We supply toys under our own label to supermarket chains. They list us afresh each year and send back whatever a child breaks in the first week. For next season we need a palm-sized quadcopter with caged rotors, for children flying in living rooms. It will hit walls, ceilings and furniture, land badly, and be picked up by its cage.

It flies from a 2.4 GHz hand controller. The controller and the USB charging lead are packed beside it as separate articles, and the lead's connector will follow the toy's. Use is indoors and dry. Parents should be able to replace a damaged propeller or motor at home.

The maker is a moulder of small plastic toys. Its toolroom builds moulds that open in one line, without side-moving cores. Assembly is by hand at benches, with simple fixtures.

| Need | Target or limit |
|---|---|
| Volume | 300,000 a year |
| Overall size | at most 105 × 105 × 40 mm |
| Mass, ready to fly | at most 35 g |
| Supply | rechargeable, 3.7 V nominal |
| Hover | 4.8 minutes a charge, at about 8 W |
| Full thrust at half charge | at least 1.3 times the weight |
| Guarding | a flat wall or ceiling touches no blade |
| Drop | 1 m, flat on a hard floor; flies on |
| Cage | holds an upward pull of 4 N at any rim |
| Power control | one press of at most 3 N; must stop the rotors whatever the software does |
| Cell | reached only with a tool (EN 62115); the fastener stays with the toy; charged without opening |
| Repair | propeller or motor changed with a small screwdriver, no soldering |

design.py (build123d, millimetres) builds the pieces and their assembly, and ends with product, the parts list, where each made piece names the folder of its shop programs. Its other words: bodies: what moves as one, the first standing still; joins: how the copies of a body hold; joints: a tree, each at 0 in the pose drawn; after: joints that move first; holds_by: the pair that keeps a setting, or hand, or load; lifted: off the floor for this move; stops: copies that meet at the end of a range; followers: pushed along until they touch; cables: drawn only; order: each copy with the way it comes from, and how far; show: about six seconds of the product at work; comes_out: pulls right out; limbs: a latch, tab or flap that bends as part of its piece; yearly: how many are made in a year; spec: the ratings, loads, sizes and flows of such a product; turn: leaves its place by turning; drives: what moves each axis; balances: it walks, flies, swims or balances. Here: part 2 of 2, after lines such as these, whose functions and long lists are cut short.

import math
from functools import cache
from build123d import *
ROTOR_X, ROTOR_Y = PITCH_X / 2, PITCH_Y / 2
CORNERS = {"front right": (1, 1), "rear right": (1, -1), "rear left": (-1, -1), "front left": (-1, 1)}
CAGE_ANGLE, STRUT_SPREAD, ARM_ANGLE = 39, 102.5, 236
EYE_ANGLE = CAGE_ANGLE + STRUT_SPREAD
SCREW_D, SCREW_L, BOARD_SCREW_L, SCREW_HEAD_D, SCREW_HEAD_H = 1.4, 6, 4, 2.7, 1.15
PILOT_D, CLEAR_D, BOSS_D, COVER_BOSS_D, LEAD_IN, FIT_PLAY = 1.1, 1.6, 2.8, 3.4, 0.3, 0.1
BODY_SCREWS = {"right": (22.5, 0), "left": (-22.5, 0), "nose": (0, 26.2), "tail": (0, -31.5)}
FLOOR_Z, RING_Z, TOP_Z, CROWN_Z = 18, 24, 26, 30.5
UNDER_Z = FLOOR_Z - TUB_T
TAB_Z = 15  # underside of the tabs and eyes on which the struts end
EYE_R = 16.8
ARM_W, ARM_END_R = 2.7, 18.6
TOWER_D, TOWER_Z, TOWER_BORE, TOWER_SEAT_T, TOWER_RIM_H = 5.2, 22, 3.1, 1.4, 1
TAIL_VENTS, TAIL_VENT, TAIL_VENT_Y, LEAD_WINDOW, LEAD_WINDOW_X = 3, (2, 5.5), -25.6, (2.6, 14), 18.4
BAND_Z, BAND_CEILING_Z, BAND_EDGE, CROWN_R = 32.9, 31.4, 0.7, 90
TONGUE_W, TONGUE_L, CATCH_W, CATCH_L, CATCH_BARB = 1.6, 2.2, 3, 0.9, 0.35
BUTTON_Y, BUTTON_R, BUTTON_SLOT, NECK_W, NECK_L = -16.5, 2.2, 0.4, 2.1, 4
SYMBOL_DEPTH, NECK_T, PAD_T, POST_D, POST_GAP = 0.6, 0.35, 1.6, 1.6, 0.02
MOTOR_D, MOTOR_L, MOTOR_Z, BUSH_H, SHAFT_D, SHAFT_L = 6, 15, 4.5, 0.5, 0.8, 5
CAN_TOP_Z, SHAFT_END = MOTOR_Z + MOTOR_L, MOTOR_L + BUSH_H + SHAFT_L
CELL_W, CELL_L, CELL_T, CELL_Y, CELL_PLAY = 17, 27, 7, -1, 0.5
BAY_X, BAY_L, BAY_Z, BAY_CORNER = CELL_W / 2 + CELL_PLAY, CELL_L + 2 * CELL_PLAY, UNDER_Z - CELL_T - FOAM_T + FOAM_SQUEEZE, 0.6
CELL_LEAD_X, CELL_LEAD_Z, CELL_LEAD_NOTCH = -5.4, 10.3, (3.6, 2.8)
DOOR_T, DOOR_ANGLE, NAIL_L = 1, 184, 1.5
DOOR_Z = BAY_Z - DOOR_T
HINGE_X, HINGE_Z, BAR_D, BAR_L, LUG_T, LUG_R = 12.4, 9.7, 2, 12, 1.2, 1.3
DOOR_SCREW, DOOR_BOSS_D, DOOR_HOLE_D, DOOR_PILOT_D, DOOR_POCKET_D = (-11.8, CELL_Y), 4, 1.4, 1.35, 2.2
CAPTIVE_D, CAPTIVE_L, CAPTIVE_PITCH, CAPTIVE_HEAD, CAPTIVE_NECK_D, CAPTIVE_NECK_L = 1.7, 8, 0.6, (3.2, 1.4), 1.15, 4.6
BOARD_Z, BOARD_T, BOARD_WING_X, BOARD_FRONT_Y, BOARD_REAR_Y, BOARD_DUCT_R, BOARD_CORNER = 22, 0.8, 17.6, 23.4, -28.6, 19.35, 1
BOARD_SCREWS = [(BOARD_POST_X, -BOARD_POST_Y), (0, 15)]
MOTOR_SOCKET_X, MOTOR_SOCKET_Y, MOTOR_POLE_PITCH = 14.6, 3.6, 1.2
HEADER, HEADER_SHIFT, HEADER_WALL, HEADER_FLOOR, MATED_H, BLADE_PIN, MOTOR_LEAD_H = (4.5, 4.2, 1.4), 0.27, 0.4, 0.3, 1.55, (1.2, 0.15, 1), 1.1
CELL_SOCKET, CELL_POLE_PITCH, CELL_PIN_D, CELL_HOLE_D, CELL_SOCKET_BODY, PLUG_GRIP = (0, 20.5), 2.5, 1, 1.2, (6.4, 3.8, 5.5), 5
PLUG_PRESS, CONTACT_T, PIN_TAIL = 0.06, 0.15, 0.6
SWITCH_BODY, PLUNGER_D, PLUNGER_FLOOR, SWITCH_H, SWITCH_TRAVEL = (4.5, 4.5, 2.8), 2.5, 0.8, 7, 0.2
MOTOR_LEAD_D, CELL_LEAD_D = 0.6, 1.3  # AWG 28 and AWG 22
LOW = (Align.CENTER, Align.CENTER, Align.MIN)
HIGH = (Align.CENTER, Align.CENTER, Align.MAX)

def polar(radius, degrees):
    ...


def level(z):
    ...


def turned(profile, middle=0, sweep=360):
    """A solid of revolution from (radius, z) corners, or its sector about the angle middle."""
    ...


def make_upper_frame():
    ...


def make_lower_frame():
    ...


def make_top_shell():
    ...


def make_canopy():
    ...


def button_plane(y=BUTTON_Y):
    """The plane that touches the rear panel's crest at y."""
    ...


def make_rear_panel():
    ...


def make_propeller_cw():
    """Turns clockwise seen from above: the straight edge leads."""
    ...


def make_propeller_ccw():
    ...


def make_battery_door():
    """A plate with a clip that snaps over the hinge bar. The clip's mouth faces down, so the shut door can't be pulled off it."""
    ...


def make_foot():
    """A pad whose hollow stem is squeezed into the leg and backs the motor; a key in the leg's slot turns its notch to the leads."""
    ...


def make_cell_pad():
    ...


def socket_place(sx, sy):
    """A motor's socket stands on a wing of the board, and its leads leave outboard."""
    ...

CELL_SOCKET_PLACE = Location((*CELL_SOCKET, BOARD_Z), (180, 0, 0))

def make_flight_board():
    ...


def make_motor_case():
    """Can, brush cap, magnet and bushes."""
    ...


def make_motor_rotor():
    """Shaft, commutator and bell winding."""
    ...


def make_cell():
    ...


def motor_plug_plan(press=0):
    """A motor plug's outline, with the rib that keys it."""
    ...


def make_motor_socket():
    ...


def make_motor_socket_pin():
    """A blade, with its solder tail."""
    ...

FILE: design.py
def motor_contact_room():
    with BuildPart() as room:
        with Locations((HEADER_SHIFT + HEADER[0] / 2 - HEADER_WALL + PLUG_PRESS / 2, 0, HEADER_FLOOR)):
            Box(HEADER[0] - 3 * HEADER_WALL, MOTOR_LEAD_D, MOTOR_LEAD_H - HEADER_FLOOR + CONTACT_T, align=(Align.MAX, Align.CENTER, Align.MIN))
    return room.part


def make_motor_plug():
    with BuildPart() as plug:
        with BuildSketch(level(HEADER_FLOOR)):
            add(motor_plug_plan(PLUG_PRESS))
        extrude(amount=MATED_H - HEADER_FLOOR)
        with GridLocations(0, MOTOR_POLE_PITCH, 1, 2):
            add(motor_contact_room(), mode=Mode.SUBTRACT)
    return plug.part


def make_motor_plug_contact():
    """The fork that grips a blade; a lead is crimped in its outer end."""
    with BuildPart() as contact:
        add(motor_contact_room())
        Box(*BLADE_PIN, align=LOW, mode=Mode.SUBTRACT)
    return contact.part


def cell_plug_plan(press=0):
    """The section of the cell's plug, with the rib that keys it."""
    length, width, _ = CELL_SOCKET_BODY
    with BuildSketch() as plan:
        Rectangle(length - 0.9 + press, width - 1.3)
        Rectangle(1, width / 2 - 0.3, align=(Align.CENTER, Align.MIN))
    return plan.sketch


def make_cell_socket():
    with BuildPart() as socket:
        Box(*CELL_SOCKET_BODY, align=LOW)
        with BuildSketch(level(1)):
            add(cell_plug_plan())
        extrude(amount=CELL_SOCKET_BODY[2], mode=Mode.SUBTRACT)
        with GridLocations(CELL_POLE_PITCH, 0, 2, 1):
            Cylinder(CELL_PIN_D / 2, 1, align=LOW, mode=Mode.SUBTRACT)
    return socket.part


def make_cell_socket_pin():
    with BuildPart() as pin:
        with Locations((0, 0, -BOARD_T - PIN_TAIL)):
            Cylinder(CELL_PIN_D / 2, BOARD_T + PIN_TAIL + CELL_SOCKET_BODY[2] - 1, align=LOW)
        chamfer(pin.edges().filter_by(GeomType.CIRCLE), 0.1)
    return pin.part


def make_cell_plug():
    """Its body stands out of the socket, with a ridge at its end for finger and thumb."""
    length, width, height = CELL_SOCKET_BODY
    with BuildPart() as plug:
        with BuildSketch(level(1)):
            add(cell_plug_plan(PLUG_PRESS))
        extrude(amount=height - 1 + PLUG_GRIP)
        with Locations((0, 0, height + PLUG_GRIP)):
            Box(length, width - 1, 1, align=HIGH)
        with GridLocations(CELL_POLE_PITCH, 0, 2, 1):
            Cylinder(CELL_PIN_D / 2 + CONTACT_T, height + PLUG_GRIP, align=LOW, mode=Mode.SUBTRACT)
    return plug.part


def make_cell_plug_contact():
    """The sleeve that grips a socket's pin; a lead is fixed in its closed end."""
    r, height = CELL_PIN_D / 2, CELL_SOCKET_BODY[2]
    with BuildPart() as contact:
        add(turned([(r, 1.2), (r + CONTACT_T, 1.2), (r + CONTACT_T, height + PLUG_GRIP), (0, height + PLUG_GRIP), (0, height - 0.7), (r, height - 0.7)]))
    return contact.part


def poles(places, dx, dy):
    return [place * Location((way * dx / 2, way * dy / 2, 0)) for place in places for way in (1, -1)]


def make_switch_body():
    with BuildPart() as body:
        Box(*SWITCH_BODY, align=LOW)
        with Locations((0, 0, PLUNGER_FLOOR)):
            Cylinder(PLUNGER_D / 2 + 0.03, SWITCH_H, align=LOW, mode=Mode.SUBTRACT)
    return body.part


def make_switch_plunger():
    with BuildPart() as plunger:
        with Locations((0, 0, SWITCH_H)):
            Cylinder(PLUNGER_D / 2, SWITCH_H - PLUNGER_FLOOR - SWITCH_TRAVEL, align=HIGH)
        chamfer(plunger.edges().sort_by(Axis.Z)[-1], 0.15)
    return plunger.part


def pan_screw(shank, head_d, head_h):
    """A cross-recessed pan head on a shank, which is given as (radius, z) corners from its tip."""
    with BuildPart() as screw:
        add(turned([(0, shank[0][1]), *shank, (head_d / 2, 0), (head_d / 2, head_h - 0.5), (head_d / 2 - 0.4, head_h), (0, head_h)]))
        with Locations((0, 0, head_h)), PolarLocations(0, 2, angular_range=180):
            Box(1.5, 0.3, 0.6, align=HIGH, mode=Mode.SUBTRACT)
    return screw.part


def make_screw(length):
    return pan_screw([(0.15, -length), (SCREW_D / 2, 1.1 - length), (SCREW_D / 2, 0)], SCREW_HEAD_D, SCREW_HEAD_H)


def make_door_screw():
    """Once its thread has been driven through the door, it hangs there by its neck."""
    r, neck = CAPTIVE_D / 2, CAPTIVE_NECK_D / 2
    return pan_screw([(neck, -CAPTIVE_L), (r, LEAD_IN - CAPTIVE_L), (r, -CAPTIVE_NECK_L), (neck, -CAPTIVE_NECK_L), (neck, 0)], *CAPTIVE_HEAD)


def about(corner, radius, degrees, z, aside=0):
    """A point near one of the four rotors, given as for the front right one."""
    (sx, sy), (x, y), (dx, dy) = corner, polar(radius, degrees), polar(aside, degrees + 90)
    return [sx * (ROTOR_X + x + dx), sy * (ROTOR_Y + y + dy), z]


def motor_lead(corner, pole, colour):
    """From the brush cap through the leg's slot, along the arm's channel, up through the wing's window and over into the plug; pole 1 is plus."""
    sx, sy = corner
    side = -pole * sx * sy
    aside, run_z, bend = side * (MOTOR_LEAD_D / 2 + 0.02), UNDER_Z - 0.4, 3.3 * MOTOR_LEAD_D
    out, up, down = [sx * polar(1, ARM_ANGLE)[0], sy * polar(1, ARM_ANGLE)[1], 0], [0, 0, 1], [0, 0, -1]
    way = [(0.8, MOTOR_Z, down), (0.8 + bend, MOTOR_Z - bend, out), (0.8 + 2 * bend, MOTOR_Z, up), (0.8 + 2 * bend, run_z - bend, up),
           (0.8 + 3 * bend, run_z, out), (ARM_END_R, run_z, out)]
    through = [[about(corner, r, ARM_ANGLE, z, aside), heading] for r, z, heading in way]
    x, y, z = MOTOR_SOCKET_X + HEADER_SHIFT + HEADER[0] / 2 - HEADER_WALL, MOTOR_SOCKET_Y + side * MOTOR_POLE_PITCH / 2, BOARD_Z + BOARD_T + MOTOR_LEAD_H
    rise_x = LEAD_WINDOW_X + 0.5
    way = [(rise_x - 2.05 + side * 0.15, y + 3.2, run_z, (0.6, -0.8, 0)), (rise_x, y, FLOOR_Z + 2, (0, 0, 1)), (rise_x, y, z - bend, (0, 0, 1)), (x, y, z, (-1, 0, 0))]
    through += [[[sx * x, sy * y, z], [sx * dx, sy * dy, dz]] for x, y, z, (dx, dy, dz) in way]
    return {"d": MOTOR_LEAD_D, "finish": f"{colour} plastic", "through": [["frame", *point] for point in through]}


def cell_lead(pole, colour):
    """From the cell's protection board out through the bay's notch, round a loop under the nose and up into the plug. Both are 35 long; minus passes under plus."""
    x, y, plug_z = CELL_SOCKET[0] + pole * CELL_POLE_PITCH / 2, CELL_SOCKET[1], BOARD_Z - CELL_SOCKET_BODY[2] - PLUG_GRIP
    bend, apart = 3.2 * CELL_LEAD_D, CELL_LEAD_D + 0.1
    z, turn_y = plug_z - bend - (pole < 0) * apart, y + bend + (pole > 0) * 1.1
    straight = [[x, y + bend, z], [0, -1, 0]] if pole > 0 else [[x, y, z + bend], [0, 0, 1]]
    through = [[[CELL_LEAD_X + pole * apart / 2, CELL_Y + CELL_L / 2, CELL_LEAD_Z], [0, 1, 0]], [[x - 2 * bend, turn_y, z], [0, 1, 0]],
               [[x - bend, turn_y + bend, z], [1, 0, 0]], [[x, turn_y, z], [0, -1, 0]], straight, [[x, y, plug_z], [0, 0, 1]]]
    return {"d": CELL_LEAD_D, "finish": f"{colour} plastic", "through": [["frame", *point] for point in through]}


if __name__ == "__main__":
    rotors = [(sx * ROTOR_X, sy * ROTOR_Y) for sx, sy in CORNERS.values()]
    sockets = [socket_place(*corner) for corner in CORNERS.values()]
    switch_place = Location((0, BUTTON_Y, BOARD_Z + BOARD_T))
    from_below = (180, 0, 0)
    cw, ccw, foot, screw, board_screw = make_propeller_cw(), make_propeller_ccw(), make_foot(), make_screw(SCREW_L), make_screw(BOARD_SCREW_L)
    case, rotor, socket, plug = make_motor_case(), make_motor_rotor(), make_motor_socket(), make_motor_plug()
    pin, contact, cell_pin, cell_contact = make_motor_socket_pin(), make_motor_plug_contact(), make_cell_socket_pin(), make_cell_plug_contact()
    assembly = Compound(children=[
        Location() * make_lower_frame(),  # Lower frame-1
        Location() * make_upper_frame(),  # Upper frame-1
        Location() * make_top_shell(),  # Top shell-1
        Location() * make_canopy(),  # Canopy-1
        Location() * make_rear_panel(),  # Rear panel-1
        *[Location((x, y, 0)) * cw for x, y in rotors[0::2]],  # Propeller CW
        *[Location((x, y, 0)) * ccw for x, y in rotors[1::2]],  # Propeller CCW
        *[Location((x, y, MOTOR_Z)) * case for x, y in rotors],  # Motor case
        *[Location((x, y, MOTOR_Z)) * rotor for x, y in rotors],  # Motor rotor
        *[Location((sx * ROTOR_X, sy * ROTOR_Y, 0), (0, 0, sy * (90 + sx * (ARM_ANGLE - 90)))) * foot for sx, sy in CORNERS.values()],  # Foot
        Location((0, 0, BOARD_Z)) * make_flight_board(),  # Flight board-1
        switch_place * make_switch_body(),  # Switch body-1
        switch_place * make_switch_plunger(),  # Switch plunger-1
        *[place * socket for place in sockets],  # Motor socket
        *[place * pin for place in poles(sockets, 0, MOTOR_POLE_PITCH)],  # Motor socket pin
        *[place * plug for place in sockets],  # Motor plug
        *[place * contact for place in poles(sockets, 0, MOTOR_POLE_PITCH)],  # Motor plug contact
        CELL_SOCKET_PLACE * make_cell_socket(),  # Cell socket-1
        *[place * cell_pin for place in poles([CELL_SOCKET_PLACE], CELL_POLE_PITCH, 0)],  # Cell socket pin
        CELL_SOCKET_PLACE * make_cell_plug(),  # Cell plug-1
        *[place * cell_contact for place in poles([CELL_SOCKET_PLACE], CELL_POLE_PITCH, 0)],  # Cell plug contact
        Location((0, CELL_Y, BAY_Z)) * make_cell(),  # Cell-1
        Location((0, CELL_Y, BAY_Z + CELL_T)) * make_cell_pad(),  # Cell pad-1
        Location() * make_battery_door(),  # Battery door-1
        Location((*DOOR_SCREW, DOOR_Z), from_below) * make_door_screw(),  # Door screw-1
        *[Location((x, y, BOARD_Z + BOARD_T)) * board_screw for x, y in BOARD_SCREWS],  # Board screw
        *[Location(about(corner, EYE_R, EYE_ANGLE, TAB_Z), from_below) * screw for corner in CORNERS.values()],  # Ring screw
        *[Location((x, y, TOWER_Z - TOWER_SEAT_T), from_below) * screw for x, y in BODY_SCREWS.values()],  # Body screw
    ])

# Coreless 6 x 15 motor on 3.7 V: 65,000 rpm free, 1.5 mN m and 3 A stalled. These are typical figures, and the flight is worked out from them.
# At half charge, with the cell's sag and 10% lost in the grilles, full throttle gives 36,000 rpm, 0.53 mN m and 1.15 A a motor,
# and 47 g of thrust in all (53 g on a full cell). Hover takes 29,000 rpm and 2.2 A from the cell, which lasts nearly 5 minutes.
MOTOR = "coreless DC motor 6 x 15, 3.7 V 4.5 W, 65000 rpm, shaft 0.8 x 5"
SWITCH = "tactile switch TL3305C, 4.5 x 4.5 x 7, 1.6 N"
MOTOR_HEADER, MOTOR_PLUG = "Pico-EZmate 1.2 header, 2 poles, 3 A", "Pico-EZmate 1.2 plug, 2 poles, 3 A, on the motor's AWG 28 leads"
CELL_HEADER, CELL_PLUG = "A30 header, 2 poles, 15 A", "A30 plug, 2 poles, 15 A, on the cell's AWG 22 leads"
SCREW = f"TAPPING {SCREW_D}x{SCREW_L}"
BLACK, BLUE = "#18181a plastic", "#0a8cff plastic"
PROPELLERS = ["Propeller CW-1", "Propeller CCW-1", "Propeller CW-2", "Propeller CCW-2"]
LEAD_COLOURS = {1: ("red", "blue"), -1: ("white", "black")}
BUTTON_ROOT = [0, BUTTON_Y - NECK_L, round(button_plane(BUTTON_Y - NECK_L).origin.Z - NECK_T / 2, 2)]
BUTTON_ANGLE = round(math.degrees((SWITCH_TRAVEL + POST_GAP) / NECK_L), 1)
DOOR_SCREW_ANGLE = round(360 * (CAPTIVE_L - CAPTIVE_NECK_L) / CAPTIVE_PITCH)
HINGE_AT, HINGE_AXIS = [HINGE_X, CELL_Y, HINGE_Z], [0, -1, 0]


def copies(name, count=4):
    return [f"{name}-{k + 1}" for k in range(count)]


def connector(housing, metal, k=0):
    """A bought connector's housing and its two poles."""
    return [f"{housing}-{k + 1}", f"{housing} {metal}-{2 * k + 1}", f"{housing} {metal}-{2 * k + 2}"]


def fly(*turns, seconds):
    return {"move": {f"{name} rotor": 360 * n for name, n in zip(CORNERS, turns)}, "seconds": seconds, "steady": True}


product = {
    "name": "Mini caged quadcopter",
    "yearly": 300000,
    "balances": True,
    "pieces": {
        "Lower frame": {"folder": "lower_frame", "material": "PP", "finish": "#2a2a2c plastic"},
        "Upper frame": {"folder": "upper_frame", "material": "PP", "finish": BLACK},
        "Top shell": {"folder": "top_shell", "material": "PP", "finish": BLACK},
        "Canopy": {"folder": "canopy", "material": "PP", "finish": BLUE},
        "Rear panel": {"folder": "rear_panel", "material": "PP", "finish": BLUE},
        "Propeller CW": {"folder": "propeller_cw", "material": "PP", "finish": BLUE},
        "Propeller CCW": {"folder": "propeller_ccw", "material": "PP", "finish": BLUE},
        "Battery door": {"folder": "battery_door", "material": "PP", "finish": BLACK},
        "Foot": {"folder": "foot", "material": "TPE", "finish": "black rubber"},
        "Cell pad": {"folder": "cell_pad", "material": "foam", "finish": "black foam"},
        "Flight board": {"folder": "flight_board", "material": "FR4", "finish": "green"},
        "Motor case": {"bought": MOTOR, "material": "steel", "finish": "nickel", "grams": 1.4},
        "Motor rotor": {"bought": MOTOR, "material": "steel", "finish": "copper", "grams": 0.35},
        "Switch body": {"bought": SWITCH, "material": "PA6", "finish": "steel", "grams": 0.1},
        "Switch plunger": {"bought": SWITCH, "material": "PA6", "finish": "black plastic", "grams": 0.03},
        "Motor socket": {"bought": MOTOR_HEADER, "material": "PA6", "finish": "white plastic"},
        "Motor socket pin": {"bought": MOTOR_HEADER, "material": "brass", "finish": "nickel"},
        "Motor plug": {"bought": MOTOR_PLUG, "material": "PA6", "finish": "white plastic"},
        "Motor plug contact": {"bought": MOTOR_PLUG, "material": "brass", "finish": "nickel"},
        "Cell socket": {"bought": CELL_HEADER, "material": "PA6", "finish": "white plastic"},
        "Cell socket pin": {"bought": CELL_HEADER, "material": "brass", "finish": "brass"},
        "Cell plug": {"bought": CELL_PLUG, "material": "PA6", "finish": "white plastic"},
        "Cell plug contact": {"bought": CELL_PLUG, "material": "brass", "finish": "brass"},
        "Cell": {"bought": "lithium-polymer pouch cell 701725, 3.7 V 200 mAh 30C, 60C burst, 27 long with its 13 A protection board and thermistor", "finish": "aluminium", "grams": 5},
        "Door screw": {"bought": f"captive thread-forming screw {CAPTIVE_D} x {CAPTIVE_L}, pan head", "material": "steel", "finish": "zinc steel",
                       "threads": [{"male": True, "d": CAPTIVE_D, "pitch": -CAPTIVE_PITCH, "from": [0, 0, -CAPTIVE_NECK_L], "to": [0, 0, -CAPTIVE_L]}]},
        "Board screw": {"bought": f"TAPPING {SCREW_D}x{BOARD_SCREW_L}"},
        "Ring screw": {"bought": SCREW},
        "Body screw": {"bought": SCREW},
    },
    "bodies": {
        "frame": ["Lower frame-1"],
        **{f"{name} propeller": [propeller, motor] for name, propeller, motor in zip(CORNERS, PROPELLERS, copies("Motor rotor"))},
        "plunger": ["Switch plunger-1"],
        "door": ["Battery door-1"],
        "door screw": ["Door screw-1"],
    },
    "joins": [
        *[[propeller, motor, "press"] for propeller, motor in zip(PROPELLERS, copies("Motor rotor"))],
        *[[motor, "Lower frame-1", "press"] for motor in copies("Motor case")],
        *[[name, "Lower frame-1", "press"] for name in copies("Foot")],
        *[[name, "Flight board-1", "solder"] for name in (*copies("Motor socket pin", 8), *copies("Cell socket pin", 2), "Switch body-1")],
        # The plugs hold by sprung contacts and a friction lock, and pull out by hand
        *[[*pair, "press"] for pair in zip(copies("Motor plug") + ["Cell plug-1"], copies("Motor socket") + ["Cell socket-1"])],
        ["Upper frame-1", "Lower frame-1", "snap"],
        *[[cover, "Top shell-1", "snap"] for cover in ("Canopy-1", "Rear panel-1")],
        ["Cell pad-1", "Cell-1", "glue"],  # self-adhesive foam, squeezed by 30% when the cell is in
    ],
    "joints": [
        *[{"name": f"{name} rotor", "type": "hinge", "on": "frame", "moves": f"{name} propeller", "at": [sx * ROTOR_X, sy * ROTOR_Y, CAN_TOP_Z],
           "axis": [0, 0, -sx * sy]} for name, (sx, sy) in CORNERS.items()],
        {"name": "switch", "type": "slide", "on": "frame", "moves": "plunger", "at": [0, BUTTON_Y, BOARD_Z + BOARD_T + SWITCH_BODY[2]],
         "axis": [0, 0, -1], "range": [0, SWITCH_TRAVEL]},
        {"name": "battery door", "type": "hinge", "on": "frame", "moves": "door", "at": HINGE_AT, "axis": HINGE_AXIS, "range": [0, DOOR_ANGLE],
         "after": {"door screw": DOOR_SCREW_ANGLE}, "holds_by": ["Battery door-1", "Lower frame-1"], "lifted": True},
        {"name": "door screw", "type": "screw", "on": "frame", "moves": "door screw", "at": [*DOOR_SCREW, DOOR_Z], "axis": [0, 0, -1], "pitch": CAPTIVE_PITCH,
         "range": [0, DOOR_SCREW_ANGLE], "comes_out": True},
    ],
    "limbs": [
        {"name": "power button", "of": "Rear panel-1", "at": BUTTON_ROOT, "axis": [-1, 0, 0], "range": [0, BUTTON_ANGLE],
         "box": [[-(NECK_W + BUTTON_SLOT) / 2, BUTTON_Y - NECK_L, BOARD_Z], [(NECK_W + BUTTON_SLOT) / 2, BUTTON_Y + BUTTON_R + 0.05, BAND_Z]]},
    ],
    "followers": [{"joint": "switch", "between": ["Switch plunger-1", "power button"], "toward": -1}],
    "stops": [{"joint": "battery door", "at": at, "between": ["Battery door-1", frame]} for at, frame in ((0, "Lower frame-1"), (DOOR_ANGLE, "Upper frame-1"))],
    "drives": [{"joint": f"{name} rotor", "by": [case, rotor], "rated": 0.00053, "peak": 0.0015, "speed": 36000 * 6, "brake": False}
               for name, case, rotor in zip(CORNERS, copies("Motor case"), copies("Motor rotor"))],
    # VBAT: the cell, 3.0 to 4.2 V, 6 A steady and 12 A in bursts, through the red and black leads and socket J1 (15 A). Full throttle takes 5.1 A at steady speed,
    # and 10.3 A for some hundredths of a second if all four rotors start from rest. The cell's own board cuts off at 13 A, on deep discharge and on heat.
    # The cell stays behind its screwed door: its plug is pulled under the nose and joined to the USB charging lead, which is a separate article.
    # +3V0: regulator U5 from VBAT, 300 mA rated and 40 mA drawn, for controller U1, gyroscope U2, radio U3 and barometer U4, all on the board.
    # Motors: 1.3 A each at full speed and 3 A stalled, switched to ground by Q1 to Q4 (5 A), through sockets J2 to J5 (3 A) and the leads under the arms.
    # Each has a 15 milliohm shunt, which U1 reads on an analogue input of its own: 20 mV at full speed, 45 mV with the rotor blocked.
    # Lights: D7 and D8 at the nose, D9 and D10 at the tail, from VBAT through Q5 and Q6. There is no brake, encoder or fan.
    # Stop: each press of SW1 flips the on/off chip U6, which enables U5. Off takes the gate drive away whatever U1 does, and the gate resistors keep all motors off.
    # U1's firmware, which is not part of this design, steadies the craft, and stops it when a shunt shows over 2 A for 0.2 s; the winding warms by 16 K in that time.
    "cables": [
        *[motor_lead(corner, pole, colour) for corner in CORNERS.values() for pole, colour in zip((1, -1), LEAD_COLOURS[corner[0] * corner[1]])],
        cell_lead(1, "red"), cell_lead(-1, "black"),
    ],
    "order": [
        {"put": ["Lower frame-1"]},
        *[{"put": [case, rotor], "from": [0, 0, -1], "travel": 26} for case, rotor in zip(copies("Motor case"), copies("Motor rotor"))],
        {"put": copies("Foot"), "from": [0, 0, -1], "travel": 6},
        {"group": "board", "steps": [
            {"put": ["Flight board-1"]},
            {"put": ["Switch body-1", "Switch plunger-1"], "from": [0, 0, 1], "travel": 5},
            *[{"put": connector("Motor socket", "pin", k), "from": [0, 0, 1], "travel": 5} for k in range(4)],
            {"put": connector("Cell socket", "pin"), "from": [0, 0, -1], "travel": 5}]},
        {"put": ["@board"], "from": [0, 0, 1], "travel": 15},
        {"put": copies("Board screw", 2), "from": [0, 0, 1], "travel": 10},
        *[{"put": connector("Motor plug", "contact", k), "from": [0, 0, 1], "travel": 5} for k in range(4)],
        {"put": PROPELLERS, "from": [0, 0, 1], "travel": 10},
        {"put": ["Upper frame-1"], "from": [0, 0, 1], "travel": 15},
        {"put": copies("Ring screw"), "from": [0, 0, -1], "travel": 22},
        {"group": "top", "steps": [
            {"put": ["Top shell-1"]},
            {"put": ["Canopy-1"], "path": [[0, TONGUE_L + 0.2, 0], [0, 0, 15]]},
            {"put": ["Rear panel-1"], "path": [[0, -TONGUE_L - 0.2, 0], [0, 0, 15]]}]},
        {"put": ["@top"], "from": [0, 0, 1], "travel": 15},
        {"put": copies("Body screw"), "from": [0, 0, -1], "travel": 26},
        {"group": "battery", "steps": [{"put": ["Cell-1"]}, {"put": ["Cell pad-1"], "from": [0, 0, 1], "travel": 5}]},
        {"put": ["@battery"], "from": [0, 0, -1], "travel": 20},
        {"put": connector("Cell plug", "contact"), "from": [0, 0, -1], "travel": 7},
        {"put": ["Battery door-1"], "turn": {"at": HINGE_AT, "axis": HINGE_AXIS, "angle": 180}, "from": [0, 0, -1], "travel": 15},
        {"put": ["Door screw-1"], "from": [0, 0, -1], "travel": 15},
    ],
    "show": [
        {"move": {"power button": BUTTON_ANGLE}, "seconds": 0.3},
        {"move": {"power button": 0}, "light": True, "seconds": 0.3},
        fly(1, 1, 1, 1, seconds=0.8),  # spin up
        fly(5, 5, 5, 5, seconds=1.2),  # climb
        fly(7, 9, 9, 7, seconds=1.2),  # forward: the rear pair runs faster
        fly(12, 12, 14, 10, seconds=1.6),  # yaw to the left: the clockwise pair runs faster
        fly(13, 13, 15, 11, seconds=0.6),  # land
    ],
    "spec": {"grams": 28, "size": [92, 91, None], "volts": 3.7, "watts": 8, "run_hours": 0.08},
}
